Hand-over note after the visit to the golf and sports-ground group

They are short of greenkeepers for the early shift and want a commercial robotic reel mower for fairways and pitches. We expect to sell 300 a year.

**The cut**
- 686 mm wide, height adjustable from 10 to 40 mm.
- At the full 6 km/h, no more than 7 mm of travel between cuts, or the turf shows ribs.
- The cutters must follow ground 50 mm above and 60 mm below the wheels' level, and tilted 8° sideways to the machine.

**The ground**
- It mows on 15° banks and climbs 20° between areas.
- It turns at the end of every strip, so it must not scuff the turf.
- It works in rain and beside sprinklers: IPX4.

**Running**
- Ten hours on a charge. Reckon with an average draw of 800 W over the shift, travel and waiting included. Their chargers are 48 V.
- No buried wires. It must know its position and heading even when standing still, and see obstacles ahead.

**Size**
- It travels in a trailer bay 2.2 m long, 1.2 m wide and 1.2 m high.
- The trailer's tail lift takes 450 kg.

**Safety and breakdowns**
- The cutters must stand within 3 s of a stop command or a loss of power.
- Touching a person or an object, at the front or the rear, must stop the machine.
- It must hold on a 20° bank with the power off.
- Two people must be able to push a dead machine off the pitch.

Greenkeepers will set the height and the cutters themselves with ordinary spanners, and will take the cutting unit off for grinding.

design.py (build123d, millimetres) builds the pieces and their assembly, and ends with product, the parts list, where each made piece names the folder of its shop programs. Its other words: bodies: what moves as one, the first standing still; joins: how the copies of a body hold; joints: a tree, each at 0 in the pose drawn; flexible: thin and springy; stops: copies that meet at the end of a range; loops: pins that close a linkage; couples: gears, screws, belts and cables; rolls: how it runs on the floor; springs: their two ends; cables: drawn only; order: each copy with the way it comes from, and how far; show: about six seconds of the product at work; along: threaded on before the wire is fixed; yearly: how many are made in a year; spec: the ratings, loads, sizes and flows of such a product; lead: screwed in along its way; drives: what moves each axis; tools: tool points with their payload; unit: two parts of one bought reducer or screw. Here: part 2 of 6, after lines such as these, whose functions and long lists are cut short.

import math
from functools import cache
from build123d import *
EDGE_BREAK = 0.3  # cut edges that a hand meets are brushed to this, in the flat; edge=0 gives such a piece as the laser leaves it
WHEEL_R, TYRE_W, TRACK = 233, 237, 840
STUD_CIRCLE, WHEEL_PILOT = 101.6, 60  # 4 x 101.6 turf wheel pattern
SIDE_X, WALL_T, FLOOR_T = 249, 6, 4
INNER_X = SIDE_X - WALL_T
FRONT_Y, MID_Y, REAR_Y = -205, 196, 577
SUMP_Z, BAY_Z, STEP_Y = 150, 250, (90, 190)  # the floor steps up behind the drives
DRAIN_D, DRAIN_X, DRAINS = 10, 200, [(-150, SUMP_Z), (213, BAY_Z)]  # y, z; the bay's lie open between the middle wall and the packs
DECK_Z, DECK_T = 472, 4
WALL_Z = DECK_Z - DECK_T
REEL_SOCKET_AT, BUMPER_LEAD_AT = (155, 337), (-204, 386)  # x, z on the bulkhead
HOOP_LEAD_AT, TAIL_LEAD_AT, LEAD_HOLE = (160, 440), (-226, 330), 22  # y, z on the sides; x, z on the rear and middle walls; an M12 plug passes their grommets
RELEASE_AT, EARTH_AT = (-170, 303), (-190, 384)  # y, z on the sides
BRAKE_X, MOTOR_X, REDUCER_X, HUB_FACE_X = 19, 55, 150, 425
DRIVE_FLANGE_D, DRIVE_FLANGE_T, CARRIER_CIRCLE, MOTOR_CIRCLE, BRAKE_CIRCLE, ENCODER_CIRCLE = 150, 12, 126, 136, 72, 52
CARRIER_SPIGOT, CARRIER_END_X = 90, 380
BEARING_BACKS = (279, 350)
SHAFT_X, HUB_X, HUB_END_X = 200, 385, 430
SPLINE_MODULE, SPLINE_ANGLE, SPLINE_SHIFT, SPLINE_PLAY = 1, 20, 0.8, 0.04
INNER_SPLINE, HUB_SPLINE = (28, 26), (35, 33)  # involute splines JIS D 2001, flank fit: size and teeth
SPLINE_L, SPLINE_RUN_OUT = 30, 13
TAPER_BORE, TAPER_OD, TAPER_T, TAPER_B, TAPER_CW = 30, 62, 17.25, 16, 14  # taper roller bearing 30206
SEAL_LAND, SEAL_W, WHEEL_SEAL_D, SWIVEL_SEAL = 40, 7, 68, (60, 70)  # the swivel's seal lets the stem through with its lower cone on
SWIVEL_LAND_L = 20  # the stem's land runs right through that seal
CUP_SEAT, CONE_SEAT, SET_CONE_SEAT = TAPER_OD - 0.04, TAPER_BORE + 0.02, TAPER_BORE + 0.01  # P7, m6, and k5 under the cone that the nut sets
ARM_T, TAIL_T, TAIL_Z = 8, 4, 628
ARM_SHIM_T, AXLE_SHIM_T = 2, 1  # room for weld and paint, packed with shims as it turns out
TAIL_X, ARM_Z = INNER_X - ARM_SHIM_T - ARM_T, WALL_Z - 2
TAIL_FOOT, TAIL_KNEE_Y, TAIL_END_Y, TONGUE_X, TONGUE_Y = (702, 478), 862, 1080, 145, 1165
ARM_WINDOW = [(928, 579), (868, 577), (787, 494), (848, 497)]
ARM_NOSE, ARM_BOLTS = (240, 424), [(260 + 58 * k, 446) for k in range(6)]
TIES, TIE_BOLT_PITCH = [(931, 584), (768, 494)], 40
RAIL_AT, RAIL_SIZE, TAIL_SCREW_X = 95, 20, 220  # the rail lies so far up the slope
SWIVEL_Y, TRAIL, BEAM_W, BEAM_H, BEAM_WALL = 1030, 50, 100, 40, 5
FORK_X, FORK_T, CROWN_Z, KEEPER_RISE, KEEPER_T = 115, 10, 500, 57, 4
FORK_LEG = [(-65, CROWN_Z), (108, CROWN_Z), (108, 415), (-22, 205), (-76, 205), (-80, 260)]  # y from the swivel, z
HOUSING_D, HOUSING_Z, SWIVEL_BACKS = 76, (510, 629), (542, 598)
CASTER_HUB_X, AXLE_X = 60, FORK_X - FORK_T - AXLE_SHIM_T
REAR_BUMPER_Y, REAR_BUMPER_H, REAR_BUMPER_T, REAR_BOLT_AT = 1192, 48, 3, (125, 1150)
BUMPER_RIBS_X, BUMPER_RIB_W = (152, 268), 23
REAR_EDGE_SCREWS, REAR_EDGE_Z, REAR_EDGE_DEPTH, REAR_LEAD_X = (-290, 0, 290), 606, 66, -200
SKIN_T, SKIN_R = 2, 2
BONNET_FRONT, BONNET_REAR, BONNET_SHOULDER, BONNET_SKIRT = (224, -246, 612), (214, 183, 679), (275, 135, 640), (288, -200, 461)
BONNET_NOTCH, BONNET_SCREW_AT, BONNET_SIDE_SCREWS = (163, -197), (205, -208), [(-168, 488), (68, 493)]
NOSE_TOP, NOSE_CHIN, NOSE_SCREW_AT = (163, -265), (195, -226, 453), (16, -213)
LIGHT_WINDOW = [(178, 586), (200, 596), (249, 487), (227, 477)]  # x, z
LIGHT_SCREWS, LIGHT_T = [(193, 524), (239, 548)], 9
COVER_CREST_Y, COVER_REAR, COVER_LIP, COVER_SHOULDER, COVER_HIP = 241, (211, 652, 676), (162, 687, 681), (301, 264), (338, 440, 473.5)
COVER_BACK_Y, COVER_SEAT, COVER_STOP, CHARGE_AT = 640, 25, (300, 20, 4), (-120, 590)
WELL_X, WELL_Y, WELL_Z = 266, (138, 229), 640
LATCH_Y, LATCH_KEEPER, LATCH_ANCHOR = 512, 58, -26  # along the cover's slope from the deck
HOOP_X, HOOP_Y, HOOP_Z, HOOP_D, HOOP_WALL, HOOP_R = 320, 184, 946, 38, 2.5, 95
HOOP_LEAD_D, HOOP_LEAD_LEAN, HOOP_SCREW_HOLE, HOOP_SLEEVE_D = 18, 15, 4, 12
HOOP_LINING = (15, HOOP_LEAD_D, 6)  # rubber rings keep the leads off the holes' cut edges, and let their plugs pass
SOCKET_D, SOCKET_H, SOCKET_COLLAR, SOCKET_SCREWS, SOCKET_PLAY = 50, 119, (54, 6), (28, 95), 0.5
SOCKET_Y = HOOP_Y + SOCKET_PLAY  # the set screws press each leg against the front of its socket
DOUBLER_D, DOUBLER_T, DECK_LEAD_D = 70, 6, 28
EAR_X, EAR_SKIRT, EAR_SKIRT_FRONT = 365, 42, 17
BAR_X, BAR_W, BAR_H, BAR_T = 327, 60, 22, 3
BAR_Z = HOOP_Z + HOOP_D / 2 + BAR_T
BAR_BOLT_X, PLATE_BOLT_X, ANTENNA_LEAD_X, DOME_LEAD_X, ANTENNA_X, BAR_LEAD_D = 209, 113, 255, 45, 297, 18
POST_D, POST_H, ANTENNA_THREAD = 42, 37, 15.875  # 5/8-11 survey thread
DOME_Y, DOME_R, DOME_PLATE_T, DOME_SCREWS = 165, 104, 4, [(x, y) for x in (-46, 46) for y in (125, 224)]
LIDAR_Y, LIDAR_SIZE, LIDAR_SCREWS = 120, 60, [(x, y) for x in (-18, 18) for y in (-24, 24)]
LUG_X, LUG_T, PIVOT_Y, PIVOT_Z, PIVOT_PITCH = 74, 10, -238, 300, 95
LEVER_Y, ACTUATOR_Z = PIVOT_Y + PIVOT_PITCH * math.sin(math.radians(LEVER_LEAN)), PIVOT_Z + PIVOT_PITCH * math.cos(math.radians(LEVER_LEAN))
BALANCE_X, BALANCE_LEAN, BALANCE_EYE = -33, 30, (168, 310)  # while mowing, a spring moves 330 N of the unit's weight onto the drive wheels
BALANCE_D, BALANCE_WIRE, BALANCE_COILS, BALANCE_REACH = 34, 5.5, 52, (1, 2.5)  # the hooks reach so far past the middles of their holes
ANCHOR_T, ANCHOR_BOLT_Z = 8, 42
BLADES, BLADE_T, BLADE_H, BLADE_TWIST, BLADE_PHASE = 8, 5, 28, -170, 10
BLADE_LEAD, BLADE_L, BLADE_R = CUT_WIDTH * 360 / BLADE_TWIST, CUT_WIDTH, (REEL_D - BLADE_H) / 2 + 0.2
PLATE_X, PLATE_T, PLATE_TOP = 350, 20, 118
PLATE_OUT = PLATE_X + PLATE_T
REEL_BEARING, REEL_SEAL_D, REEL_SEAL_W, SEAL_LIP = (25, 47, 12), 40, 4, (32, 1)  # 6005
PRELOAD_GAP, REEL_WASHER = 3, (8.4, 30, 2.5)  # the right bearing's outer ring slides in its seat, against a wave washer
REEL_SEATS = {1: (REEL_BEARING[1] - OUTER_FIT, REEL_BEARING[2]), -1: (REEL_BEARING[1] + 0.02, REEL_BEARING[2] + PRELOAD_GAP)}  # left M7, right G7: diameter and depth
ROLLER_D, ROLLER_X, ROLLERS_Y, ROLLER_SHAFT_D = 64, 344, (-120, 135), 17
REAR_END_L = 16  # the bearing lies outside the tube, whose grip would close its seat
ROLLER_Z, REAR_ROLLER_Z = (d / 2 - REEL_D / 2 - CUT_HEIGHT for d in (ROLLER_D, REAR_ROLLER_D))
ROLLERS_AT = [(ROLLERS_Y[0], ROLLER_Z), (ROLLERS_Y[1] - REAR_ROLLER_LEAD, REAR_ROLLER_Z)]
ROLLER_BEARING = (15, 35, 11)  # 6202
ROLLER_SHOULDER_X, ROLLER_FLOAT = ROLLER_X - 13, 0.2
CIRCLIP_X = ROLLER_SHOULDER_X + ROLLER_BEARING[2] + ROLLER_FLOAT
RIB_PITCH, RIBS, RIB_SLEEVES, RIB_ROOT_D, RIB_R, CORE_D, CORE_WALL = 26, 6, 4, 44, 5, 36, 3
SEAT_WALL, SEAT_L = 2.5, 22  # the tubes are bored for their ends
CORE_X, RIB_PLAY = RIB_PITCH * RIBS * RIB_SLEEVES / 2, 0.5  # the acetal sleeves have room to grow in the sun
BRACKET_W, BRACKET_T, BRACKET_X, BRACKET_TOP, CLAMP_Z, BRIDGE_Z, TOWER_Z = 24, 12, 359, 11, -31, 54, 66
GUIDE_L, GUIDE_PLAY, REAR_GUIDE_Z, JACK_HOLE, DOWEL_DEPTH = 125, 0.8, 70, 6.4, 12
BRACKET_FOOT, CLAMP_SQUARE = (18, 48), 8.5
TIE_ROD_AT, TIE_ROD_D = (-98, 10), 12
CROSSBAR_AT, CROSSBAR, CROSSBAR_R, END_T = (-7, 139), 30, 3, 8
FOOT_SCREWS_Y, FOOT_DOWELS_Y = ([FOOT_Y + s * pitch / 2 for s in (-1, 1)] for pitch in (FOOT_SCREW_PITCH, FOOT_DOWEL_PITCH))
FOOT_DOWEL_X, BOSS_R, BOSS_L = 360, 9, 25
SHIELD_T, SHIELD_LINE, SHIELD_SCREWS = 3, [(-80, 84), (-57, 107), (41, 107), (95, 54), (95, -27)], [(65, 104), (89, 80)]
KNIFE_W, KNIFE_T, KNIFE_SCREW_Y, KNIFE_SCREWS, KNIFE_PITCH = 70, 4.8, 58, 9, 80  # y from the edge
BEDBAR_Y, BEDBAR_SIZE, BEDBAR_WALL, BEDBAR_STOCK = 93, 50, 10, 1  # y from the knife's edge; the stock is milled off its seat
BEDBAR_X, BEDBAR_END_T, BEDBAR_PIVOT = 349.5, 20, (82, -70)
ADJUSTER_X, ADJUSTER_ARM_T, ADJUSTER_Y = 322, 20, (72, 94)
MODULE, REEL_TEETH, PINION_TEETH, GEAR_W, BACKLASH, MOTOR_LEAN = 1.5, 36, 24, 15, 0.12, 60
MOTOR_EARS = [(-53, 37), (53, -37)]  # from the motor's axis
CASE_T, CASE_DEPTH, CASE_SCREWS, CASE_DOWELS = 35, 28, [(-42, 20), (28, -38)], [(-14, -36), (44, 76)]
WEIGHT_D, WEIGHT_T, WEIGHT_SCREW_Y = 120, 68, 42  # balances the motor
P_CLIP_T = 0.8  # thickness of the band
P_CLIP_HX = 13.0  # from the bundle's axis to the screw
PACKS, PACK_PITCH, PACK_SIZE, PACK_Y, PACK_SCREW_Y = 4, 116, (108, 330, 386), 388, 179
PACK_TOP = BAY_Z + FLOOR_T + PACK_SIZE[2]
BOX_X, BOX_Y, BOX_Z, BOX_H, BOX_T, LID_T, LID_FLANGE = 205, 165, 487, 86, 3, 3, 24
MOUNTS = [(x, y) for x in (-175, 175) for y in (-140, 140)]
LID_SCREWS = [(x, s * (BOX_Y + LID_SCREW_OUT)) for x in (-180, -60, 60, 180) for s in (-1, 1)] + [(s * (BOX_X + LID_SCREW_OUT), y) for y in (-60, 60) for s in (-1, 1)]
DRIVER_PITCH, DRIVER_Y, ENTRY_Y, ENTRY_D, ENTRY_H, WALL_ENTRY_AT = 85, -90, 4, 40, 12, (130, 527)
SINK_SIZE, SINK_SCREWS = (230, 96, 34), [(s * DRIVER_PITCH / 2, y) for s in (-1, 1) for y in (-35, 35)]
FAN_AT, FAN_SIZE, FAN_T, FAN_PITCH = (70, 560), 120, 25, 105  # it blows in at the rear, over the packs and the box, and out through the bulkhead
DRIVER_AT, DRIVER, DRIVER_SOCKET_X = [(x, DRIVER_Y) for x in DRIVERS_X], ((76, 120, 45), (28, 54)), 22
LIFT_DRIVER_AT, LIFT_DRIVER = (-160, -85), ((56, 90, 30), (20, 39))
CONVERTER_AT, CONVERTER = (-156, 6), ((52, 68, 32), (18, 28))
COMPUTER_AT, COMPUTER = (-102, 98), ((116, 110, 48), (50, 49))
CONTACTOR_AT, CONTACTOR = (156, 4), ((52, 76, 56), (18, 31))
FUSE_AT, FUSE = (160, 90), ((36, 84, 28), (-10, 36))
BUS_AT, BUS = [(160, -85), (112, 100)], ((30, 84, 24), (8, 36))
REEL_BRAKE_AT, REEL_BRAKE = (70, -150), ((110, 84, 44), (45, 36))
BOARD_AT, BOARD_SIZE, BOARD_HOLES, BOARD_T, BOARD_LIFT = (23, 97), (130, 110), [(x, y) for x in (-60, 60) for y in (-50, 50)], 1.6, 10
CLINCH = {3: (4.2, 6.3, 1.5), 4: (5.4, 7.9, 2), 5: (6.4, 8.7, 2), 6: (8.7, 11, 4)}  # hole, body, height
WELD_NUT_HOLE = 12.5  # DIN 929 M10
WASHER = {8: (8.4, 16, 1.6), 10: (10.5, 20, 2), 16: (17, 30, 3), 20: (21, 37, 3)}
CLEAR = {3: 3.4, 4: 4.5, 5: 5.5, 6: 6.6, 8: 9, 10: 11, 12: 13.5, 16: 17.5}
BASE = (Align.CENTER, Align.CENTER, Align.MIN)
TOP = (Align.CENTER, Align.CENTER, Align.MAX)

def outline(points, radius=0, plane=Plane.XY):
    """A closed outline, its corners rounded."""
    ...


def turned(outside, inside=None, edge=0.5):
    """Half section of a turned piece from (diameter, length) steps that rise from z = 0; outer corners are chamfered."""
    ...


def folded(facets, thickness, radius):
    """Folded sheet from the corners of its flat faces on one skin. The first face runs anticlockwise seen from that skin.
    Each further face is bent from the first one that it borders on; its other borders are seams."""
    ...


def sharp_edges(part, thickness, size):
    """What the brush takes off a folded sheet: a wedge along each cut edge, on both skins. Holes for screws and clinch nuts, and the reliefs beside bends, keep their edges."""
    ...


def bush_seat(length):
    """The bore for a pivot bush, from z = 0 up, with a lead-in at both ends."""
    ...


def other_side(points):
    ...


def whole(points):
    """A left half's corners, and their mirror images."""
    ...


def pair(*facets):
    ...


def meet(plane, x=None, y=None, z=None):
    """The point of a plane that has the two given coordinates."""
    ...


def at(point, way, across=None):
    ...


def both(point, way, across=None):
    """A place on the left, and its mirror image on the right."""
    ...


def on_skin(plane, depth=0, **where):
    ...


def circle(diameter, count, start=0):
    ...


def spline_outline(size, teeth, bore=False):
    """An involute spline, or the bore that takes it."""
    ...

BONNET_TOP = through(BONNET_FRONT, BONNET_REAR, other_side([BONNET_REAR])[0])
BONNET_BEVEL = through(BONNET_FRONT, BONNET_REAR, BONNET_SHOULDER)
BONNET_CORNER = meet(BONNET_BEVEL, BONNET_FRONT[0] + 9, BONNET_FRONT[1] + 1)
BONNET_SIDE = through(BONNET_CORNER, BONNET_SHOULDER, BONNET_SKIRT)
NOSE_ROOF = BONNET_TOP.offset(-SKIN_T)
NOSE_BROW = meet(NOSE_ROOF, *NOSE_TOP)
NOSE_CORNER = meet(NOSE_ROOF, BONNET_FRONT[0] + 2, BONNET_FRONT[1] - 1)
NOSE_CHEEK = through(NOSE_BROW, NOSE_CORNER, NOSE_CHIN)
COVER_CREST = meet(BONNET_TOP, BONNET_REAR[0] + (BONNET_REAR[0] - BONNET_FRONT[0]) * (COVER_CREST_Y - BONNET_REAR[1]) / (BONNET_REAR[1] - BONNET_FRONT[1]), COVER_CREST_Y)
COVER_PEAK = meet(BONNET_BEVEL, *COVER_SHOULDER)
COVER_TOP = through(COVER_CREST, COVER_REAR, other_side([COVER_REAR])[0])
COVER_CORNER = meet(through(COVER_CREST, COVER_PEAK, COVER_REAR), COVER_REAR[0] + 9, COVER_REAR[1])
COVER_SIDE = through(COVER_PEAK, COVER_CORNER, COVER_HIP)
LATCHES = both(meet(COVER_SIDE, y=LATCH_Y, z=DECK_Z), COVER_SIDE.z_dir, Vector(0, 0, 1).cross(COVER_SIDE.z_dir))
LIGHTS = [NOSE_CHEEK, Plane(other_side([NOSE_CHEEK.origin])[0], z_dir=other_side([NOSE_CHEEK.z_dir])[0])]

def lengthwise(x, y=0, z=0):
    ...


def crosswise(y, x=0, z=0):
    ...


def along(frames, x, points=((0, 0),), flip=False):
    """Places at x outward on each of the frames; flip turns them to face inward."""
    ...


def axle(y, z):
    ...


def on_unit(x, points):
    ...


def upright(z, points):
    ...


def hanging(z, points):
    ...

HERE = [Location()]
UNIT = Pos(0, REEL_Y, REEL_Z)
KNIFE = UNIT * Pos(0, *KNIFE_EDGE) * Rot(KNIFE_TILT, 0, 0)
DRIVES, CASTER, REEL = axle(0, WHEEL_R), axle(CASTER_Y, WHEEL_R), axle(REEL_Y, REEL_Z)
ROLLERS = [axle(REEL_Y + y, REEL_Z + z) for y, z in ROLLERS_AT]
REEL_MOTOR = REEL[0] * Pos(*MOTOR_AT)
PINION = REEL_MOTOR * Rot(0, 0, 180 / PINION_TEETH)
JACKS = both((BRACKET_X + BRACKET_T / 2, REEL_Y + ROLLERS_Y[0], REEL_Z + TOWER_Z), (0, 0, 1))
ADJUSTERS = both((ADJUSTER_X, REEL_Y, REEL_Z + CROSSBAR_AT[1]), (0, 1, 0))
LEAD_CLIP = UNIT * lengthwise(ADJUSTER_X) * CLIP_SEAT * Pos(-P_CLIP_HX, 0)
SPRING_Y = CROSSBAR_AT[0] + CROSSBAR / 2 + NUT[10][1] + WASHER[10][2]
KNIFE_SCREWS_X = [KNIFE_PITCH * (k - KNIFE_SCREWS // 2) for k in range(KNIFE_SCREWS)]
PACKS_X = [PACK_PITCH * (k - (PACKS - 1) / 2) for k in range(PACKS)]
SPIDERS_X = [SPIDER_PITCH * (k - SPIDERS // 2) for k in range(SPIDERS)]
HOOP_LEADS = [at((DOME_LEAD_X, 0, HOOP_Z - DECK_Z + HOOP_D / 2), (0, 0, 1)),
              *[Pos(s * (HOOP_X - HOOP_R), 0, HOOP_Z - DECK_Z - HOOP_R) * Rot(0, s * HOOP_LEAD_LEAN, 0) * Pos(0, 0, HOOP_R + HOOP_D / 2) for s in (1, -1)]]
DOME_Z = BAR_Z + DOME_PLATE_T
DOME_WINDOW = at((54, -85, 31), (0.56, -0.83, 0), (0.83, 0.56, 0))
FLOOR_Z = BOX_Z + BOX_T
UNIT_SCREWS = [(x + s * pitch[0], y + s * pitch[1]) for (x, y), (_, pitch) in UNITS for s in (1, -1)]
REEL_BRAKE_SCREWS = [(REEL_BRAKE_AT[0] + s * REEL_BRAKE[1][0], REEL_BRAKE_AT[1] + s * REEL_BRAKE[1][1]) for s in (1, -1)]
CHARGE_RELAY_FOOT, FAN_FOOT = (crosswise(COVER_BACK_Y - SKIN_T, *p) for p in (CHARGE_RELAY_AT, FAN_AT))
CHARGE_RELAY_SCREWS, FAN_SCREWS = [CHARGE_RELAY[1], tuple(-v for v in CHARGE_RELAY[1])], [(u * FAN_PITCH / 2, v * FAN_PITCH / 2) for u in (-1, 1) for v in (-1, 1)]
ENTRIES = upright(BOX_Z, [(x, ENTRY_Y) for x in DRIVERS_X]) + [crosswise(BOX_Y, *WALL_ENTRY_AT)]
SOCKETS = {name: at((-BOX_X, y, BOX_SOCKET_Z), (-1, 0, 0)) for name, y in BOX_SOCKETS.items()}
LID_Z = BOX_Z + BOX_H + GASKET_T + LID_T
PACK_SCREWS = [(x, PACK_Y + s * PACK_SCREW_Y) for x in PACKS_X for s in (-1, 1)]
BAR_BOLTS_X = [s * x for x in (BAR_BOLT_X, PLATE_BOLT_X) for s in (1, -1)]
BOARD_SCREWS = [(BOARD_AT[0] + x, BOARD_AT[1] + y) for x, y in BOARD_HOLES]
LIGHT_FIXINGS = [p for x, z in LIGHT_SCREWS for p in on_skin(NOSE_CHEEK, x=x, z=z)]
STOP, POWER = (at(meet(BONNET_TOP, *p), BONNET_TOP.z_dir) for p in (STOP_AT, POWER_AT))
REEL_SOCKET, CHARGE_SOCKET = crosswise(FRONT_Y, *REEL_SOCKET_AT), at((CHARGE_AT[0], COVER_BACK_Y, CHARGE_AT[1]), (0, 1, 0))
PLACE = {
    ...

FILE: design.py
    "Frame dowel": [UNIT * Pos(s * FOOT_DOWEL_X, y, PLATE_TOP - DOWEL_DEPTH + 1) for y in FOOT_DOWELS_Y for s in (1, -1)],
    "Grass shield": [UNIT],
    "Shield screw": on_unit(PLATE_OUT, SHIELD_SCREWS),
    "Shield nut": along(on_unit(PLATE_X - SHIELD_T, SHIELD_SCREWS), 0, flip=True),
    "Tie rod": [UNIT * lengthwise(0, *TIE_ROD_AT)],
    "Tie rod screw": on_unit(PLATE_OUT, [TIE_ROD_AT]),
    "Reel shaft": along(REEL[:1], 0.5 - PLATE_OUT),
    "Reel spider": [REEL[0] * Pos(0, 0, x) * Rot(0, 0, BLADE_PHASE + 360 * x / BLADE_LEAD) for x in SPIDERS_X],
    "Reel blade": [REEL[0] * Rot(0, 0, BLADE_PHASE + 360 * k / BLADES) for k in range(BLADES)],
    "Reel bearing inner ring": along(REEL, PLATE_OUT - REEL_BEARING[2]),
    "Reel bearing outer ring": along(REEL, PLATE_OUT - REEL_BEARING[2]),
    "Reel seal": along(REEL, PLATE_X + SEAL_LIP[1]),
    "Reel key": [REEL[0] * at((0, 10 - 3.5, PLATE_OUT + GEAR_W - 6.5), (0, 1, 0), (0, 0, 1))],
    "Reel gear": along(REEL[:1], PLATE_OUT),
    "Preload washer": along(REEL[1:], PLATE_OUT - REEL_SEATS[-1][1] - 0.1),
    "Reel washer": along(REEL[:1], PLATE_OUT + GEAR_W + 3) + along(REEL[1:], PLATE_OUT),
    "Reel bolt": along(REEL[:1], PLATE_OUT + GEAR_W + 3 + REEL_WASHER[2]) + along(REEL[1:], PLATE_OUT + REEL_WASHER[2]),
    "Gear case": along(REEL[:1], PLATE_OUT),
    "Case dowel": along(REEL[:1], PLATE_OUT - 11, CASE_DOWELS),
    "Case screw": along(REEL[:1], PLATE_OUT + CASE_T - 7, CASE_SCREWS),
    "Reel motor": along([REEL_MOTOR], PLATE_OUT + CASE_T),
    "Reel rotor": along([PINION], PLATE_OUT + 3),
    "Motor pinion": along([PINION], PLATE_OUT + 3),
    "Pinion screw": [PINION * at((0, -15, PLATE_OUT + GEAR_W + 8.5), (0, -1, 0))],
    "Reel motor screw": along([REEL_MOTOR], PLATE_OUT + CASE_T + 10, MOTOR_EARS),
    "Counterweight": along(REEL[1:], PLATE_OUT),
    "Weight screw": along(REEL[1:], PLATE_OUT + WEIGHT_T - 8, [(-WEIGHT_SCREW_Y, 0), (WEIGHT_SCREW_Y, 0)]),
    "Bedbar": [KNIFE * Pos(0, BEDBAR_Y) * Rot(0, 0, 180)],
    "Bedbar end": [UNIT * lengthwise(x) for x in (BEDBAR_X - BEDBAR_END_T, -BEDBAR_X)],
    "Adjuster arm": [UNIT * lengthwise(s * ADJUSTER_X) for s in (1, -1)],
    "Bedknife": [KNIFE],
    "Knife screw": [KNIFE * at((x, KNIFE_SCREW_Y, -KNIFE_T), (0, 0, -1)) for x in KNIFE_SCREWS_X],
    "Bedbar bush": on_unit(PLATE_OUT, [BEDBAR_PIVOT]),
    "Bedbar washer": on_unit(BEDBAR_X + 25 - WASHER[16][2], [BEDBAR_PIVOT]),
    "Bedbar screw": on_unit(BEDBAR_X + 25, [BEDBAR_PIVOT]),
    "Adjuster bolt": along(ADJUSTERS, CROSSBAR_AT[0] - CROSSBAR / 2, flip=True),
    "Adjuster lock nut": along(ADJUSTERS, CROSSBAR_AT[0] + CROSSBAR / 2),
    "Spring washer": along(ADJUSTERS, SPRING_Y - WASHER[10][2]),
    "Adjuster spring": along(ADJUSTERS, SPRING_Y),
    "Adjuster nut": along(ADJUSTERS, ADJUSTER_Y[1]),
    "Lead clip band": [LEAD_CLIP],
    "Lead clip liner": [LEAD_CLIP],
    "Lead clip screw": along([LEAD_CLIP], 2 * P_CLIP_T + 0.2, [(P_CLIP_HX, 0)]),
    # rollers
    "Roller shaft": [f[0] * Pos(0, 0, -BRACKET_X - BRACKET_T - 1) for f in ROLLERS],
    "Roller core": along(ROLLERS[0][:1], -CORE_X),
    "Rib sleeve": [ROLLERS[0][0] * Pos(0, 0, k * RIBS * RIB_PITCH + RIB_PLAY / 2 - CORE_X) for k in range(RIB_SLEEVES)],
    "Front roller end": along(ROLLERS[0], CORE_X - SEAT_L),
    "Rear roller tube": along(ROLLERS[1][:1], REAR_END_L - ROLLER_X),
    "Rear roller end": along(ROLLERS[1], ROLLER_X - REAR_END_L - SEAT_L),
    "Roller bearing inner ring": along(ROLLERS[0] + ROLLERS[1], ROLLER_SHOULDER_X),
    "Roller bearing outer ring": along(ROLLERS[0] + ROLLERS[1], ROLLER_SHOULDER_X),
    "Roller circlip": along(ROLLERS[0] + ROLLERS[1], CIRCLIP_X),
    "Roller bracket": [UNIT * lengthwise(s * (BRACKET_X + BRACKET_T / 2), ROLLERS_Y[0]) for s in (1, -1)],
    "Rear bracket": [UNIT * lengthwise(s * (BRACKET_X + BRACKET_T / 2), ROLLERS_Y[1]) for s in (1, -1)],
    "Shaft bolt": [UNIT * at((s * (BRACKET_X + BRACKET_T / 2), y + way * (ROLLER_BEARING[0] / 2 + 12), z), (0, way, 0), (1, 0, 0)) for (y, z), way in zip(ROLLERS_AT, (-1, 1)) for s in (1, -1)],

    "Foot bolt": [UNIT * at((s * (BRACKET_X + BRACKET_T / 2), ROLLERS_Y[0] + BRACKET_FOOT[1], ROLLER_Z), (0, 1, 0)) for s in (1, -1)],
    "Clamp bolt": along(on_unit(PLATE_X, [(y, CLAMP_Z) for y in ROLLERS_Y]), 0, flip=True),
    "Clamp washer": on_unit(BRACKET_X + BRACKET_T, [(y, CLAMP_Z) for y in ROLLERS_Y]),
    "Clamp nut": on_unit(BRACKET_X + BRACKET_T + WASHER[8][2], [(y, CLAMP_Z) for y in ROLLERS_Y]),
    "Jack screw": JACKS,
    "Jack nut": along(JACKS, BRIDGE_Z - TOWER_Z - 0.2, flip=True),
    # hoop and sensors
    "Hoop": [Pos(0, HOOP_Y, DECK_Z)],
    "Hoop sleeve": upright(HOOP_Z, [(x, HOOP_Y) for x in BAR_BOLTS_X]),
    "Hoop lining": [Pos(0, HOOP_Y, DECK_Z) * hole * Pos(0, 0, -HOOP_LINING[2]) for hole in HOOP_LEADS],
    "Hoop screw": [at((s * HOOP_X, SOCKET_Y + SOCKET_D / 2 + 0.25, DECK_Z + z), (0, 1, 0)) for z in SOCKET_SCREWS for s in (1, -1)],
    "Sensor bar": [Pos(0, HOOP_Y, BAR_Z)],
    "Bar grommet": both((ANTENNA_LEAD_X, HOOP_Y, BAR_Z - BAR_T - 1.2), (0, 0, 1)),
    "Antenna post": both((ANTENNA_X, HOOP_Y, BAR_Z), (0, 0, 1)),
    "Post screw": both((ANTENNA_X, HOOP_Y, BAR_Z - BAR_T), (0, 0, -1)),
    "Antenna": [Pos(s * ANTENNA_X, HOOP_Y, BAR_Z + POST_H) * Rot(0, 0, 90 - 90 * s) for s in (1, -1)],
    "Dome plate": [Pos(0, 0, BAR_Z)],
    "Dome grommet": [Pos(DOME_LEAD_X, HOOP_Y, BAR_Z - 2.8)],
    "Bar bolt": hanging(HOOP_Z - HOOP_D / 2, [(x, HOOP_Y) for x in BAR_BOLTS_X]),
    "Bar nut": both((BAR_BOLT_X, HOOP_Y, BAR_Z), (0, 0, 1)) + both((PLATE_BOLT_X, HOOP_Y, DOME_Z), (0, 0, 1)),
    "Lidar body": [Pos(0, LIDAR_Y, BAR_Z)],
    "Lidar window": [Pos(0, LIDAR_Y, BAR_Z - 51)],
    "Lidar screw": upright(DOME_Z, [(x, LIDAR_Y + y) for x, y in LIDAR_SCREWS]),
    "Dome base": [Pos(0, DOME_Y, DOME_Z)],
    "Dome radome": [Pos(0, DOME_Y, DOME_Z + 50)],
    "Dome window": [Pos(0, DOME_Y, DOME_Z) * DOME_WINDOW],
    "Dome screw": hanging(BAR_Z, DOME_SCREWS),
    # supply and electronics
    "Battery pack": upright(BAY_Z + FLOOR_T, [(x, PACK_Y) for x in PACKS_X]),
    "Pack screw": upright(PACK_TOP, PACK_SCREWS),
    "Rubber mount": upright(DECK_Z, MOUNTS),
    "Electronics box": [Pos(0, 0, BOX_Z)],
    "Unit nut": hanging(BOX_Z, UNIT_SCREWS),
    "Lid nut": hanging(BOX_Z + BOX_H - BOX_T, LID_SCREWS),
    "Standoff nut": hanging(BOX_Z, BOARD_SCREWS),
    "Mount screw": upright(FLOOR_Z, MOUNTS),
    "Floor gland": ENTRIES[:3],
    "Wall gland": ENTRIES[3:],
    "Gland nut": along(ENTRIES, BOX_T),
    "Box socket": [*SOCKETS.values()],
    "Box socket nut": along(SOCKETS.values(), -BOX_T, flip=True),
    "Box plug": along(SOCKETS.values(), 6),
    "Heat sink": [Pos(0, DRIVER_Y, BOX_Z)],
    "Sink screw": upright(FLOOR_Z, [(x, DRIVER_Y + y) for x, y in SINK_SCREWS]),
    "Motor driver": upright(FLOOR_Z, DRIVER_AT),
    "Lift driver": upright(FLOOR_Z, [LIFT_DRIVER_AT]),
    "Converter": upright(FLOOR_Z, [CONVERTER_AT]),
    "Computer": upright(FLOOR_Z, [COMPUTER_AT]),
    "Contactor": upright(FLOOR_Z, [CONTACTOR_AT]),
    "Main fuse": upright(FLOOR_Z, [FUSE_AT]),
    "Bus bar": upright(FLOOR_Z, BUS_AT),
    "Unit screw": upright(FLOOR_Z + 4, UNIT_SCREWS),
    "Board standoff": upright(FLOOR_Z, BOARD_SCREWS),
    "Controller board": upright(FLOOR_Z + BOARD_LIFT, [BOARD_AT]),
    "Board screw": upright(FLOOR_Z + BOARD_LIFT + BOARD_T, BOARD_SCREWS),
    "Lid gasket": [Pos(0, 0, BOX_Z + BOX_H)],
    "Electronics lid": [Pos(0, 0, LID_Z)],
    "Lid screw": upright(LID_Z, LID_SCREWS),
    "Reel brake": upright(SUMP_Z + FLOOR_T, [REEL_BRAKE_AT]),
    "Reel brake screw": upright(SUMP_Z + FLOOR_T + 4, REEL_BRAKE_SCREWS),
    "Reel socket": [REEL_SOCKET],
    "Reel plug": along([REEL_SOCKET], 24),
    "Reel socket nut": along([REEL_SOCKET], -WALL_T, flip=True),
    "Charge socket": along([CHARGE_SOCKET], -24),
    "Charge socket nut": along([CHARGE_SOCKET], -SKIN_T, flip=True),
    "Charge relay": [CHARGE_RELAY_FOOT],
    "Relay screw": along([CHARGE_RELAY_FOOT], -SKIN_T, CHARGE_RELAY_SCREWS, True),
    "Relay nut": along([CHARGE_RELAY_FOOT], 4, CHARGE_RELAY_SCREWS),
    "Fan frame": [FAN_FOOT],
    "Fan rotor": [FAN_FOOT],
    "Fan screw": along([FAN_FOOT], -SKIN_T, FAN_SCREWS, True),
    "Deck grommet": [at((HOOP_X, HOOP_Y, DECK_Z + 2), (0, 0, -1))],
    "Lead grommet": [crosswise(FRONT_Y + WALL_T + 2, *BUMPER_LEAD_AT), *along(axle(*HOOP_LEAD_AT), INNER_X - 2)],
    "Wall grommet": [crosswise(MID_Y + WALL_T + 2, *TAIL_LEAD_AT)],
    "Rear grommet": [crosswise(REAR_Y + 2, *TAIL_LEAD_AT)],
    # covers
    "Nose": HERE,
    "Nose screw": on_skin(NOSE_ROOF, x=NOSE_SCREW_AT[0], y=NOSE_SCREW_AT[1]),
    "Left light": HERE,
    "Right light": HERE,
    "Light screw": LIGHT_FIXINGS,
    "Light nut": along(LIGHT_FIXINGS, -SKIN_T - LIGHT_T, flip=True),
    "Nose nut": along(on_skin(BONNET_TOP, x=BONNET_SCREW_AT[0], y=BONNET_SCREW_AT[1]), -2 * SKIN_T, flip=True),
    "Bonnet": HERE,
    "Bonnet lip": [at(meet(BONNET_TOP, 0, BONNET_REAR[1]) - BONNET_TOP.z_dir * SKIN_T, BONNET_TOP.z_dir, (1, 0, 0))],
    "Bonnet screw": on_skin(BONNET_TOP, x=BONNET_SCREW_AT[0], y=BONNET_SCREW_AT[1]),
    "Bonnet side screw": [p for y, z in BONNET_SIDE_SCREWS for p in on_skin(BONNET_SIDE, y=y, z=z)],
    "Stop button": [STOP * Pos(0, 0, -47)],
    "Stop button head": [STOP * Pos(0, 0, 12)],
    "Power button": [POWER * Pos(0, 0, -30)],
    "Button nut": along([STOP, POWER], -SKIN_T, flip=True),
    "Battery cover": HERE,
    "Cover stop": [at(meet(COVER_TOP.offset(-SKIN_T), 0, COVER_BACK_Y - COVER_SEAT - COVER_STOP[1] / 2 - 1), COVER_TOP.z_dir, (1, 0, 0))],
    "Keeper nut": along(LATCHES, -SKIN_T, [(-16.5, LATCH_KEEPER), (16.5, LATCH_KEEPER)], True),
    "Latch keeper": along(LATCHES, 0, [(0, LATCH_KEEPER)]),
    "Keeper screw": along(LATCHES, 3, [(-16.5, LATCH_KEEPER), (16.5, LATCH_KEEPER)]),
    "Latch anchor": along(LATCHES, 0, [(0, LATCH_ANCHOR)]),
    "Latch strap": along(LATCHES, 15, [(0, LATCH_ANCHOR)]),
    "Anchor screw": along(LATCHES, 3, [(0, LATCH_ANCHOR - 10), (0, LATCH_ANCHOR + 10)]),
}


# Chassis. Plates that stand along the machine are drawn in y and z, those across it in x and z.

@cache
def make_chassis_side(edge=EDGE_BREAK):
    with BuildPart() as side:
        extrude(outline([(FRONT_Y, WALL_Z), (FRONT_Y, SUMP_Z), (STEP_Y[0], SUMP_Z), (STEP_Y[1], BAY_Z), (REAR_Y, BAY_Z), (REAR_Y, WALL_Z)], 3), WALL_T)
        if edge:
            chamfer(side.faces().filter_by(Plane.XY).edges(), edge)
        with Locations((0, WHEEL_R)):
            Hole(CARRIER_SPIGOT / 2)
            with Locations(*circle(CARRIER_CIRCLE, 6)):
                Hole(CLEAR[10] / 2)
        with Locations(*ARM_BOLTS):
            Hole(CLEAR[8] / 2)
        with Locations(HOOP_LEAD_AT):
            Hole(LEAD_HOLE / 2)
        with Locations(RELEASE_AT):
            Hole(12.5 / 2)
        with Locations(EARTH_AT):
            Hole(6 / 2)
    return side.part


def make_chassis_floor(edge=EDGE_BREAK):
    x, line = INNER_X, [(FRONT_Y + WALL_T, SUMP_Z), (STEP_Y[0], SUMP_Z), (STEP_Y[1], BAY_Z), (REAR_Y, BAY_Z)]
    strips = [whole([(x, *b), (x, *a)]) for a, b in zip(line, line[1:])]
    wall = whole([(x, REAR_Y, BAY_Z), (x, REAR_Y, 380), (TAIL_X - ARM_SHIM_T, REAR_Y, 380), (TAIL_X - ARM_SHIM_T, REAR_Y, WALL_Z)])
    with BuildPart() as floor:
        add(folded([*strips[::-1], wall], FLOOR_T, 5))
        with Locations(at((TAIL_LEAD_AT[0], REAR_Y, TAIL_LEAD_AT[1]), (0, 1, 0))):
            Hole(LEAD_HOLE / 2, FLOOR_T)
        with Locations(*upright(SUMP_Z + FLOOR_T, REEL_BRAKE_SCREWS)):
            Hole(4 / 2, FLOOR_T)
        with Locations(*[(x, y, z) for x in (-DRAIN_X, DRAIN_X) for y, z in DRAINS]):
            Hole(DRAIN_D / 2, FLOOR_T)
        if edge:
            add(sharp_edges(floor.part, FLOOR_T, edge), mode=Mode.SUBTRACT)
    return floor.part


def make_bulkhead(edge=EDGE_BREAK):
    with BuildPart() as wall:
        with BuildSketch():
            with Locations((0, (SUMP_Z + WALL_Z) / 2)):
                Rectangle(2 * INNER_X, WALL_Z - SUMP_Z)
            with Locations((0, ACTUATOR_Z - 12)):
                RectangleRounded(48, 80, 12, mode=Mode.SUBTRACT)
            with Locations((BALANCE_X, PIVOT_Z + 63)):
                RectangleRounded(BALANCE_D + 8, 96, 12, mode=Mode.SUBTRACT)  # for the spring and its lever
            with Locations((BUMPER_LEAD_AT[0], 434)):
                RectangleRounded(7, 28, 2, mode=Mode.SUBTRACT)  # slot for a cable tie
        extrude(amount=WALL_T)
        with Locations(REEL_SOCKET_AT):
            Hole(25 / 2)
        with Locations(BUMPER_LEAD_AT):
            Hole(LEAD_HOLE / 2)
        if edge:
            chamfer(wall.faces().filter_by(Plane.XY).edges(), edge)
    return wall.part


def make_middle_wall():
    with BuildPart() as wall:
        with BuildSketch():
            with Locations((0, (BAY_Z + FLOOR_T + WALL_Z) / 2)):
                Rectangle(2 * INNER_X, WALL_Z - BAY_Z - FLOOR_T)
            with Locations((-135, 365), (135, 365)):
                RectangleRounded(120, 130, 25, mode=Mode.SUBTRACT)
        extrude(amount=WALL_T)
        with Locations((0, ACTUATOR_Z - ANCHOR_BOLT_Z), (0, ACTUATOR_Z + ANCHOR_BOLT_Z)):
            Hole(CLEAR[10] / 2)
        with Locations(TAIL_LEAD_AT):
            Hole(LEAD_HOLE / 2)
        with Locations((BALANCE_X, BALANCE_EYE[1])):
            Hole(CLEAR[10] / 2)
    return wall.part


def make_deck(edge=EDGE_BREAK):
    inner, z = BONNET_SIDE.offset(-SKIN_T - DECK_T), DECK_Z
    ear = [meet(inner, y=HOOP_Y - 98, z=z), (EAR_X, HOOP_Y - 35, z), (EAR_X, HOOP_Y + 35, z), (324, HOOP_Y + 104, z)]
    top = whole([(SIDE_X, FRONT_Y, z), meet(inner, y=-184, z=z), *ear, meet(COVER_SIDE, y=COVER_HIP[1] + 8, z=z), meet(COVER_SIDE, y=670, z=z), (TAIL_X - 10, 690, z)])
    hem = [Vector(p) - (0, 0, EAR_SKIRT if k else EAR_SKIRT_FRONT) for k, p in enumerate(ear)]
    skirts = [[ear[k], ear[k + 1], hem[k + 1], hem[k]] for k in range(3)]
    tabs = [[meet(inner, y=y + dy, z=h) for dy, h in ((-11, z), (11, z), (11, z + 32), (-11, z + 32))] for y, _ in BONNET_SIDE_SCREWS]
    latch_tab = [(LATCHES[0] * Pos(u, v)).position for u, v in ((-15, 0), (15, 0), (15, LATCH_ANCHOR - 18), (-15, LATCH_ANCHOR - 18))]
    with BuildPart() as deck:
        add(folded([top, *pair(*skirts, *tabs, latch_tab)], DECK_T, 4))
        with BuildSketch(Plane.XY.offset(z)):  # openings for the drives, the actuator and the packs
            RectangleRounded(2 * INNER_X, 180, 4)
            with Locations((0, 2)):
                RectangleRounded(240, 388, 10)
            with Locations((0, PACK_Y)):
                with GridLocations(PACK_PITCH, 0, PACKS, 1):
                    RectangleRounded(PACK_SIZE[0] + 2, PACK_SIZE[1] + 2, 4)
        extrude(amount=-DECK_T, mode=Mode.SUBTRACT)
        with Locations((-HOOP_X, HOOP_Y, z), (HOOP_X, HOOP_Y, z)):
            Hole(DECK_LEAD_D / 2, DECK_T)
        with Locations(*upright(z, MOUNTS + PACK_SCREWS)):
            Hole(CLINCH[6][0] / 2, DECK_T)
        with Locations(*PLACE["Bonnet side screw"]):
            Hole(4 / 2, 8)
        with Locations(*[latch * Pos(0, LATCH_ANCHOR + v) for latch in LATCHES for v in (-10, 10)]):
            Hole(4 / 2, 6)
        if edge:
            add(sharp_edges(deck.part, DECK_T, edge), mode=Mode.SUBTRACT)
    return deck.part


@cache
def make_lift_lug():
    with BuildPart() as lug:
        extrude(outline([(FRONT_Y, PIVOT_Z - 45), (FRONT_Y, 450), (-232, 450), (PIVOT_Y - 26, PIVOT_Z + PIVOT_PITCH + 12), (PIVOT_Y - 26, PIVOT_Z - 14)], 3), LUG_T)
        with Locations((PIVOT_Y, PIVOT_Z), (PIVOT_Y, PIVOT_Z + PIVOT_PITCH)):
            add(bush_seat(LUG_T), mode=Mode.SUBTRACT)
    return lug.part


@cache
def make_hoop_socket():
    with BuildPart() as socket:
        revolve(turned([(SOCKET_D, SOCKET_H - SOCKET_COLLAR[1]), SOCKET_COLLAR], [(HOOP_D + 2 * SOCKET_PLAY, SOCKET_H)], 1), Axis.Z)
        with Locations(*[at((SOCKET_D / 2, 0, z), (1, 0, 0)) for z in SOCKET_SCREWS]):
            Hole(6 / 2, 10)
    return socket.part


@cache
def make_socket_doubler():
    with BuildPart() as doubler:
        Cylinder(DOUBLER_D / 2, DOUBLER_T, align=BASE)
        Hole(DECK_LEAD_D / 2)
    return doubler.part


def hoop_well(hand):
    """Closes the notch that the covers leave round a leg of the hoop."""
    (front, rear), z, x = WELL_Y, DECK_Z, WELL_X
    wing = lambda y, toward, reach: [(x, y, z), (x, y, WELL_Z), (x + 0.12 * reach, y + 0.12 * toward, WELL_Z - 6), (x + reach, y + toward, z + 14), (x + reach, y + toward, z)]
    facets = [[(x, front, z), (x, rear, z), (x, rear, WELL_Z), (x, front, WELL_Z)], wing(front, -12, 52), wing(rear, 26, 46)]
    with BuildPart() as well:
        add(folded(facets if hand > 0 else [other_side(f)[::-1] for f in facets], SKIN_T, SKIN_R))
    return well.part


def make_left_hoop_well():
    return hoop_well(1)


def make_right_hoop_well():
    return hoop_well(-1)


def make_nose_stay():
    seat, y = NOSE_ROOF.offset(-SKIN_T), FRONT_Y + 10
    with BuildPart() as stay:
        add(folded([whole([meet(seat, 30, y - 30), meet(seat, 30, y)]), whole([meet(seat, 30, y), (30, y, DECK_Z)])], DECK_T, 4))
        with Locations(*PLACE["Nose screw"]):
            Hole(4 / 2, 8)
    return stay.part


def make_cover_back(edge=EDGE_BREAK):
    seat, side, y = COVER_TOP.offset(-SKIN_T), COVER_SIDE.offset(-SKIN_T - 1.5), COVER_BACK_Y
    wall = whole([meet(side, y=y, z=DECK_Z), meet(side, y=y, z=664), meet(seat, 196, y)])
    with BuildPart() as back:
        add(folded([whole([meet(seat, 196, y - COVER_SEAT), meet(seat, 196, y)]), wall], SKIN_T, SKIN_R))
        with Locations(at((CHARGE_AT[0], y, CHARGE_AT[1]), (0, 1, 0))):
            Hole(32 / 2, 4)
        with BuildSketch(Plane.XZ.offset(-y)):
            with Locations(FAN_AT):
                with GridLocations(0, 11, 1, 9):
                    SlotOverall(92, 7)  # the fan's inlet
        extrude(amount=4, mode=Mode.SUBTRACT)
        with Locations(*PLACE["Fan screw"], *PLACE["Relay screw"]):
            Hole(CLEAR[4] / 2, 4)
        if edge:
            add(sharp_edges(back.part, SKIN_T, edge), mode=Mode.SUBTRACT)
    return back.part


# Covers

def make_nose(edge=EDGE_BREAK):
    skirt = meet(NOSE_CHEEK, x=BONNET_SKIRT[0] - 4, z=BONNET_SKIRT[2])
    face = whole([NOSE_CHIN, NOSE_BROW])
    roof = whole([NOSE_BROW, NOSE_CORNER, meet(NOSE_ROOF, BONNET_FRONT[0] - 5, BONNET_FRONT[1] - 1), meet(NOSE_ROOF, BONNET_FRONT[0] - 6, -186)])
    with BuildPart() as nose:
        add(folded([face, roof, *pair([NOSE_BROW, NOSE_CORNER, skirt, NOSE_CHIN])], SKIN_T, SKIN_R))
        for hand, cheek in zip((1, -1), LIGHTS):
            extrude(light_outline(cheek, hand, 0.4), -2 * SKIN_T, mode=Mode.SUBTRACT)
        with Locations(*PLACE["Light screw"], *PLACE["Nose screw"]):
            Hole(CLEAR[4] / 2, 4)
        with Locations(*PLACE["Bonnet screw"]):
            Hole(CLINCH[5][0] / 2, 6)
        if edge:
            add(sharp_edges(nose.part, SKIN_T, edge), mode=Mode.SUBTRACT)
    return nose.part


def light_outline(cheek, hand, grow, points=LIGHT_WINDOW):
    with BuildSketch(cheek) as sketch:
        add(outline([tuple(cheek.to_local_coords(meet(cheek, x=hand * x, z=z)))[:2] for x, z in points], 1))
        if grow:
            offset(amount=grow)
    return sketch.sketch


def make_bonnet(edge=EDGE_BREAK):
    top = whole([meet(BONNET_TOP, *BONNET_NOTCH), BONNET_FRONT, BONNET_REAR])
    bevel = [BONNET_FRONT, BONNET_CORNER, BONNET_SHOULDER, meet(BONNET_BEVEL, WELL_X - 3, WELL_Y[0]), meet(BONNET_BEVEL, WELL_X - 3, BONNET_REAR[1]), BONNET_REAR]
    side = [BONNET_CORNER, BONNET_SKIRT, meet(BONNET_SIDE, y=76, z=DECK_Z + 1.5), meet(BONNET_SIDE, y=112, z=DECK_Z + 1.5), BONNET_SHOULDER]
    with BuildPart() as bonnet:
        add(folded([top, *pair(bevel, side)], SKIN_T, SKIN_R))
        with Locations(*PLACE["Bonnet screw"]):
            Hole(CLEAR[5] / 2, 4)
        with Locations(*PLACE["Bonnet side screw"]):
            Hole(CLEAR[4] / 2, 4)
        with Locations(STOP, POWER):
            Hole(22.3 / 2, 4)
        if edge:
            add(sharp_edges(bonnet.part, SKIN_T, edge), mode=Mode.SUBTRACT)
    return bonnet.part


def make_bonnet_lip():  # the battery cover rests on it
    with BuildPart() as lip:
        with BuildSketch():
            with Locations((0, -5)):  # it ends short of the packs, which lift straight out
                RectangleRounded(400, 34, 4)
        extrude(amount=-SKIN_T)
    return lip.part


def make_battery_cover(edge=EDGE_BREAK):
    seam = Vector(BONNET_REAR) + (COVER_CREST - BONNET_REAR).normalized() * 1.5
    top = whole([COVER_CREST, COVER_REAR])
    brow, lip = whole([seam, COVER_CREST]), whole([COVER_REAR, COVER_LIP])
    front_bevel = [seam, meet(BONNET_BEVEL, WELL_X - 3, seam.Y), meet(BONNET_BEVEL, WELL_X - 3, WELL_Y[1] + 3), COVER_PEAK, COVER_CREST]
    rear_bevel = [COVER_CREST, COVER_PEAK, COVER_CORNER, COVER_REAR]
    side = [COVER_PEAK, COVER_HIP, meet(COVER_SIDE, y=674, z=COVER_HIP[2]), COVER_CORNER]
    gore = [COVER_PEAK, (322, 268, COVER_HIP[2]), COVER_HIP]
    with BuildPart() as cover:
        add(folded([top, brow, lip, *pair(front_bevel, rear_bevel, side, gore)], SKIN_T, 2 * SKIN_R))
        with Locations(*PLACE["Keeper screw"]):
            Hole(CLINCH[4][0] / 2, 8)
        if edge:
            add(sharp_edges(cover.part, SKIN_T, edge), mode=Mode.SUBTRACT)
    return cover.part


def make_cover_stop():  # lies before the cover back's flange, so that the cover can't slide off rearward
    length, width, thickness = COVER_STOP
    with BuildPart() as stop:
        with BuildSketch():
            RectangleRounded(length, width, 4)
        extrude(amount=-thickness)
    return stop.part


# Tail

@cache
def make_tail_arm(edge=EDGE_BREAK):
    z = TAIL_Z
    with BuildPart() as arm:
        with BuildSketch():
            Polygon(ARM_NOSE, (450, 385), (660, 385), (828, 462), (880, 476), (990, 582), (TAIL_END_Y + 3, 582), (TAIL_END_Y + 3, z), (TAIL_KNEE_Y, z), (TAIL_FOOT[0] - 12.8, ARM_Z), (ARM_NOSE[0] + 12, ARM_Z), (ARM_NOSE[0], ARM_Z - 6), align=None)
            fillet(vertices().filter_by(lambda v: abs(v.X - TAIL_KNEE_Y) < 1), 70)
            fillet(vertices().filter_by(lambda v: v.X in (660, 828, 880)), 50)
            add(outline(ARM_WINDOW, 8), mode=Mode.SUBTRACT)
        extrude(amount=ARM_T)
        if edge:
            chamfer(arm.faces().filter_by(Plane.XY).edges(), edge)
        with Locations(*ARM_BOLTS):
            Hole(8 / 2)
        with Locations(*[(y, z + k * TIE_BOLT_PITCH / 2) for y, z in TIES for k in (-1, 1)]):
            Hole(CLEAR[10] / 2)
    return arm.part


@cache
def make_arm_shim():  # its tail stands out of the chassis, to be held by
    (front, z), rear = ARM_BOLTS[0], REAR_Y + 25
    with BuildPart() as shim:
        extrude(outline([(front - 14, z - 14), (rear, z - 14), (rear, z + 14), (front - 14, z + 14)], 8), ARM_SHIM_T)
        with Locations(*ARM_BOLTS):
            Hole(CLEAR[10] / 2)
    return shim.part


@cache
def make_tail_tie():
    with BuildPart() as tie:
        Box(20, 60, 2 * TAIL_X)
        with Locations(*[at((0, k * TIE_BOLT_PITCH / 2, s * TAIL_X), (0, 0, s)) for k in (-1, 1) for s in (-1, 1)]):
            Hole(10 / 2, 22)
    return tie.part


def make_tail_rail():
    with BuildPart() as rail:
        Box(2 * TAIL_X, RAIL_SIZE, RAIL_SIZE / 2, align=TOP)
        with Locations((-TAIL_SCREW_X, 0), (TAIL_SCREW_X, 0)):
            Hole(8 / 2)
    return rail.part

def make_tail_beam():
    with BuildPart() as beam:
        with BuildSketch(Plane.YZ):
            RectangleRounded(BEAM_W, BEAM_H, 8)
            RectangleRounded(BEAM_W - 2 * BEAM_WALL, BEAM_H - 2 * BEAM_WALL, 3, mode=Mode.SUBTRACT)
        extrude(amount=TAIL_X, both=True)
        Hole(HOUSING_D / 2 + 0.15)
        with Locations((-TAIL_SCREW_X, 0, BEAM_H / 2), (TAIL_SCREW_X, 0, BEAM_H / 2)):
            Hole(WELD_NUT_HOLE / 2, 6)
    return beam.part


def make_tail_plate(edge=EDGE_BREAK):
    x, z = TAIL_X - 0.5, TAIL_Z
    top = whole([(x, TAIL_KNEE_Y, z), (x, TAIL_END_Y, z), (TONGUE_X, TAIL_END_Y, z), (TONGUE_X, TONGUE_Y, z)])
    with BuildPart() as plate:
        add(folded([top, whole([(x, TAIL_KNEE_Y, z), (x, *TAIL_FOOT)])], TAIL_T, 66))
        with Locations((0, SWIVEL_Y, z)):
            Hole(HOUSING_D / 2 + 4, 5)
        with Locations(*PLACE["Tail bolt"]):
            Hole(CLEAR[10] / 2, 5)
        with Locations(*PLACE["Slope screw"]):
            Hole(CLEAR[8] / 2, 5)
        with Locations(*PLACE["Rear bumper screw"]):
            Hole(CLEAR[8] / 2, 12)
        if edge:
            add(sharp_edges(plate.part, TAIL_T, edge), mode=Mode.SUBTRACT)
    return plate.part


def make_rear_bumper(edge=EDGE_BREAK):
    z, y = TAIL_Z + REAR_BUMPER_T, REAR_BUMPER_Y
    line = [(364, y - 33, z), (305, y, z)]
    top = whole([(170, y - 62, z), (205, y - 52, z), (358, y - 42, z), *line])
    down = lambda a, b: [a, b, (b[0], b[1], z - REAR_BUMPER_H), (a[0], a[1], z - REAR_BUMPER_H)]
    sole = whole([(305, y, z - REAR_BUMPER_H), (305, y - 26, z - REAR_BUMPER_H)])
    with BuildPart() as bumper:
        add(folded([top, down(line[1], other_side(line)[1]), *pair(down(*line)), sole], REAR_BUMPER_T, 3))
        with Locations(*PLACE["Rear bumper screw"]):
            Hole(CLEAR[8] / 2, 6)
        with Locations(*PLACE["Rear edge screw"]):
            Hole(CLEAR[5] / 2, 4)
        with Locations(at((REAR_LEAD_X, y, REAR_EDGE_Z), (0, 1, 0))):
            Hole(CLEAR[12] / 2, 4)
        if edge:
            add(sharp_edges(bumper.part, REAR_BUMPER_T, edge), mode=Mode.SUBTRACT)
    return bumper.part


@cache
def make_bumper_rib():
    height = REAR_BUMPER_H - 2 * REAR_BUMPER_T
    with BuildPart() as rib:
        extrude(outline([(-BUMPER_RIB_W, 0), (-4, 0), (0, -4), (0, 4 - height), (-4, -height), (-BUMPER_RIB_W, -height)]), REAR_BUMPER_T / 2, both=True)
    return rib.part


def make_swivel_housing():
    (low, high), (first, second) = HOUSING_Z, SWIVEL_BACKS
    with BuildPart() as housing:
        revolve(turned([(HOUSING_D, high - low)], [(SWIVEL_SEAL[1], SEAL_W + 1), (CUP_SEAT, first - low - SEAL_W - 1), (54, second - first), (CUP_SEAT, high - second)]), Axis.Z)
    return housing.part


def make_swivel_stem():
    first, second = SWIVEL_BACKS
    seats = [(CONE_SEAT, TAPER_T), (28, second - first), (SET_CONE_SEAT, TAPER_T - 1)]
    with BuildPart() as stem:
        revolve(turned([(29.8, FORK_T), (SWIVEL_SEAL[0], SWIVEL_LAND_L), (40, first - TAPER_T - CROWN_Z - SWIVEL_LAND_L), *seats, (20, 32)]), Axis.Z)
    return stem.part


def make_swivel_cap():
    with BuildPart() as cap:
        revolve(turned([(CUP_SEAT + 0.09, 9), (TAPER_OD + 2, 48)], [(52, 51), (0, 6)], 1.5), Axis.Z)
    return cap.part


def make_fork_crown():
    (front, _), (rear, _) = FORK_LEG[:2]
    with BuildPart() as crown:
        with Locations((0, (front + rear) / 2, CROWN_Z)):
            Box(2 * (FORK_X - FORK_T), rear - front, FORK_T, align=TOP)
        with Locations((0, 0, CROWN_Z)):
            Hole(30 / 2)
    return crown.part


@cache
def make_fork_leg():
    with BuildPart() as leg:
        extrude(outline(FORK_LEG, 4), FORK_T)
        with Locations((-TRAIL, WHEEL_R)):
            Hole(CLEAR[12] / 2)
        with Locations((-TRAIL, WHEEL_R + KEEPER_RISE)):
            Hole(10 / 2)
    return leg.part


@cache
def make_axle_keeper():
    with BuildPart() as keeper:
        with BuildSketch():
            SlotCenterPoint((0, KEEPER_RISE / 2), (0, 0), 36)
        extrude(amount=KEEPER_T)
        Hole(CLEAR[12] / 2)
        with Locations((0, KEEPER_RISE)):
            Hole(CLEAR[10] / 2)
    return keeper.part


def make_caster_axle():
    half, middle = AXLE_X, CASTER_HUB_X - 15
    with BuildPart() as axle:
        revolve(turned([(25, half - middle), (30, 2 * middle), (25, half - middle)], [(12, 26), (0, 2 * half - 52), (12, 26)]), Axis.Z)
    return axle.part


@cache
def make_axle_spacer():
    with BuildPart() as spacer:
        revolve(turned([(32, AXLE_X - CASTER_HUB_X)], [(25.4, AXLE_X - CASTER_HUB_X)]), Axis.Z)
    return spacer.part


# Wheel drives

@cache
def make_hub_carrier():
    first, second = BEARING_BACKS
    with BuildPart() as carrier:
        revolve(turned([(CARRIER_SPIGOT - 0.3, WALL_T), (DRIVE_FLANGE_D, DRIVE_FLANGE_T), (84, CARRIER_END_X - SIDE_X - DRIVE_FLANGE_T)],
                       [(CUP_SEAT, first - INNER_X), (54, second - first), (CUP_SEAT, CARRIER_END_X - second - SEAL_W - 1), (WHEEL_SEAL_D, SEAL_W + 1)]), Axis.Z)
        with Locations(*circle(CARRIER_CIRCLE, 6)):
            Hole(CLEAR[10] / 2)
    return carrier.part


@cache
def make_wheel_shaft():
    (first, second), length, tip = BEARING_BACKS, HUB_END_X - 2 - SHAFT_X, 0.2 * SPLINE_MODULE
    inner = [(INNER_SPLINE[0] - tip, SPLINE_L), (24.8, SPLINE_RUN_OUT), (SET_CONE_SEAT, first - SHAFT_X - SPLINE_L - SPLINE_RUN_OUT)]
    outer = [(CONE_SEAT, TAPER_T), (SEAL_LAND, HUB_X - second - TAPER_T), (31.8, SPLINE_RUN_OUT), (HUB_SPLINE[0] - tip, SPLINE_L)]
    with BuildPart() as shaft:
        revolve(turned([*inner, (28, second - first), *outer], [(0, length - 26), (12, 26)]), Axis.Z)
        for spline, z in ((INNER_SPLINE, 0), (HUB_SPLINE, length - SPLINE_L)):
            with BuildSketch(Plane.XY.offset(z)):
                Circle(SEAL_LAND)
                add(spline_outline(*spline), mode=Mode.SUBTRACT)
            extrude(amount=SPLINE_L, mode=Mode.SUBTRACT)
    return shaft.part


@cache
def make_wheel_hub():
    with BuildPart() as hub:
        revolve(turned([(58, HUB_FACE_X - 12 - HUB_X), (130, 12), (WHEEL_PILOT - 0.2, HUB_END_X - HUB_FACE_X)], [(HUB_SPLINE[0] - 2 * SPLINE_MODULE, HUB_END_X - HUB_X)]), Axis.Z)
        extrude(spline_outline(*HUB_SPLINE, bore=True), HUB_END_X - HUB_X, mode=Mode.SUBTRACT)
        with Locations(*circle(STUD_CIRCLE, 4, 45)):
            Hole(12 / 2)
    return hub.part


# Hoop and sensor bar

def make_hoop():
    height = HOOP_Z - DECK_Z
    with BuildPart() as hoop:
        with BuildLine(Plane.XZ):
            FilletPolyline((-HOOP_X, 0), (-HOOP_X, height), (HOOP_X, height), (HOOP_X, 0), radius=HOOP_R)
        with BuildSketch(Plane.XY.shift_origin((-HOOP_X, 0, 0))):
            Circle(HOOP_D / 2)
            Circle(HOOP_D / 2 - HOOP_WALL, mode=Mode.SUBTRACT)
        sweep()
        with Locations(*[(x, 0, height) for x in BAR_BOLTS_X]):
            Hole(HOOP_SLEEVE_D / 2 + 0.1, HOOP_D)
        with Locations(*HOOP_LEADS):
            Hole(HOOP_LEAD_D / 2, 8)
        with Locations(*[at((s * HOOP_X, HOOP_D / 2, z), (0, 1, 0)) for z in SOCKET_SCREWS for s in (1, -1)]):
            Hole(HOOP_SCREW_HOLE / 2, 6)  # the cone points of the set screws seat in these
    return hoop.part


@cache
def make_hoop_sleeve():  # keeps a bar bolt from crushing the hoop
    with BuildPart() as sleeve:
        Cylinder(HOOP_SLEEVE_D / 2, HOOP_D)
        Hole(CLEAR[8] / 2)
    return sleeve.part


def make_sensor_bar(edge=EDGE_BREAK):
    x, y = BAR_X, BAR_W / 2
    with BuildPart() as bar:
        add(folded([whole([(x, -y, 0), (x, y, 0)]), *[whole([(x, s, 0), (x, s, -BAR_H)]) for s in (-y, y)]], BAR_T, 3))
        fillet(bar.edges().filter_by(Axis.Y).group_by(Axis.Z)[0], 12)
        with Locations(*[(s * x, 0) for x in (BAR_BOLT_X, PLATE_BOLT_X, ANTENNA_X) for s in (-1, 1)]):
            Hole(CLEAR[8] / 2)
        with Locations((-ANTENNA_LEAD_X, 0), (ANTENNA_LEAD_X, 0)):
            Hole(BAR_LEAD_D / 2)
        with Locations((DOME_LEAD_X, 0)):
            Hole(BAR_LEAD_D / 2 + 1)  # takes the lip of the dome plate's grommet
        if edge:
            add(sharp_edges(bar.part, BAR_T, edge), mode=Mode.SUBTRACT)
    return bar.part
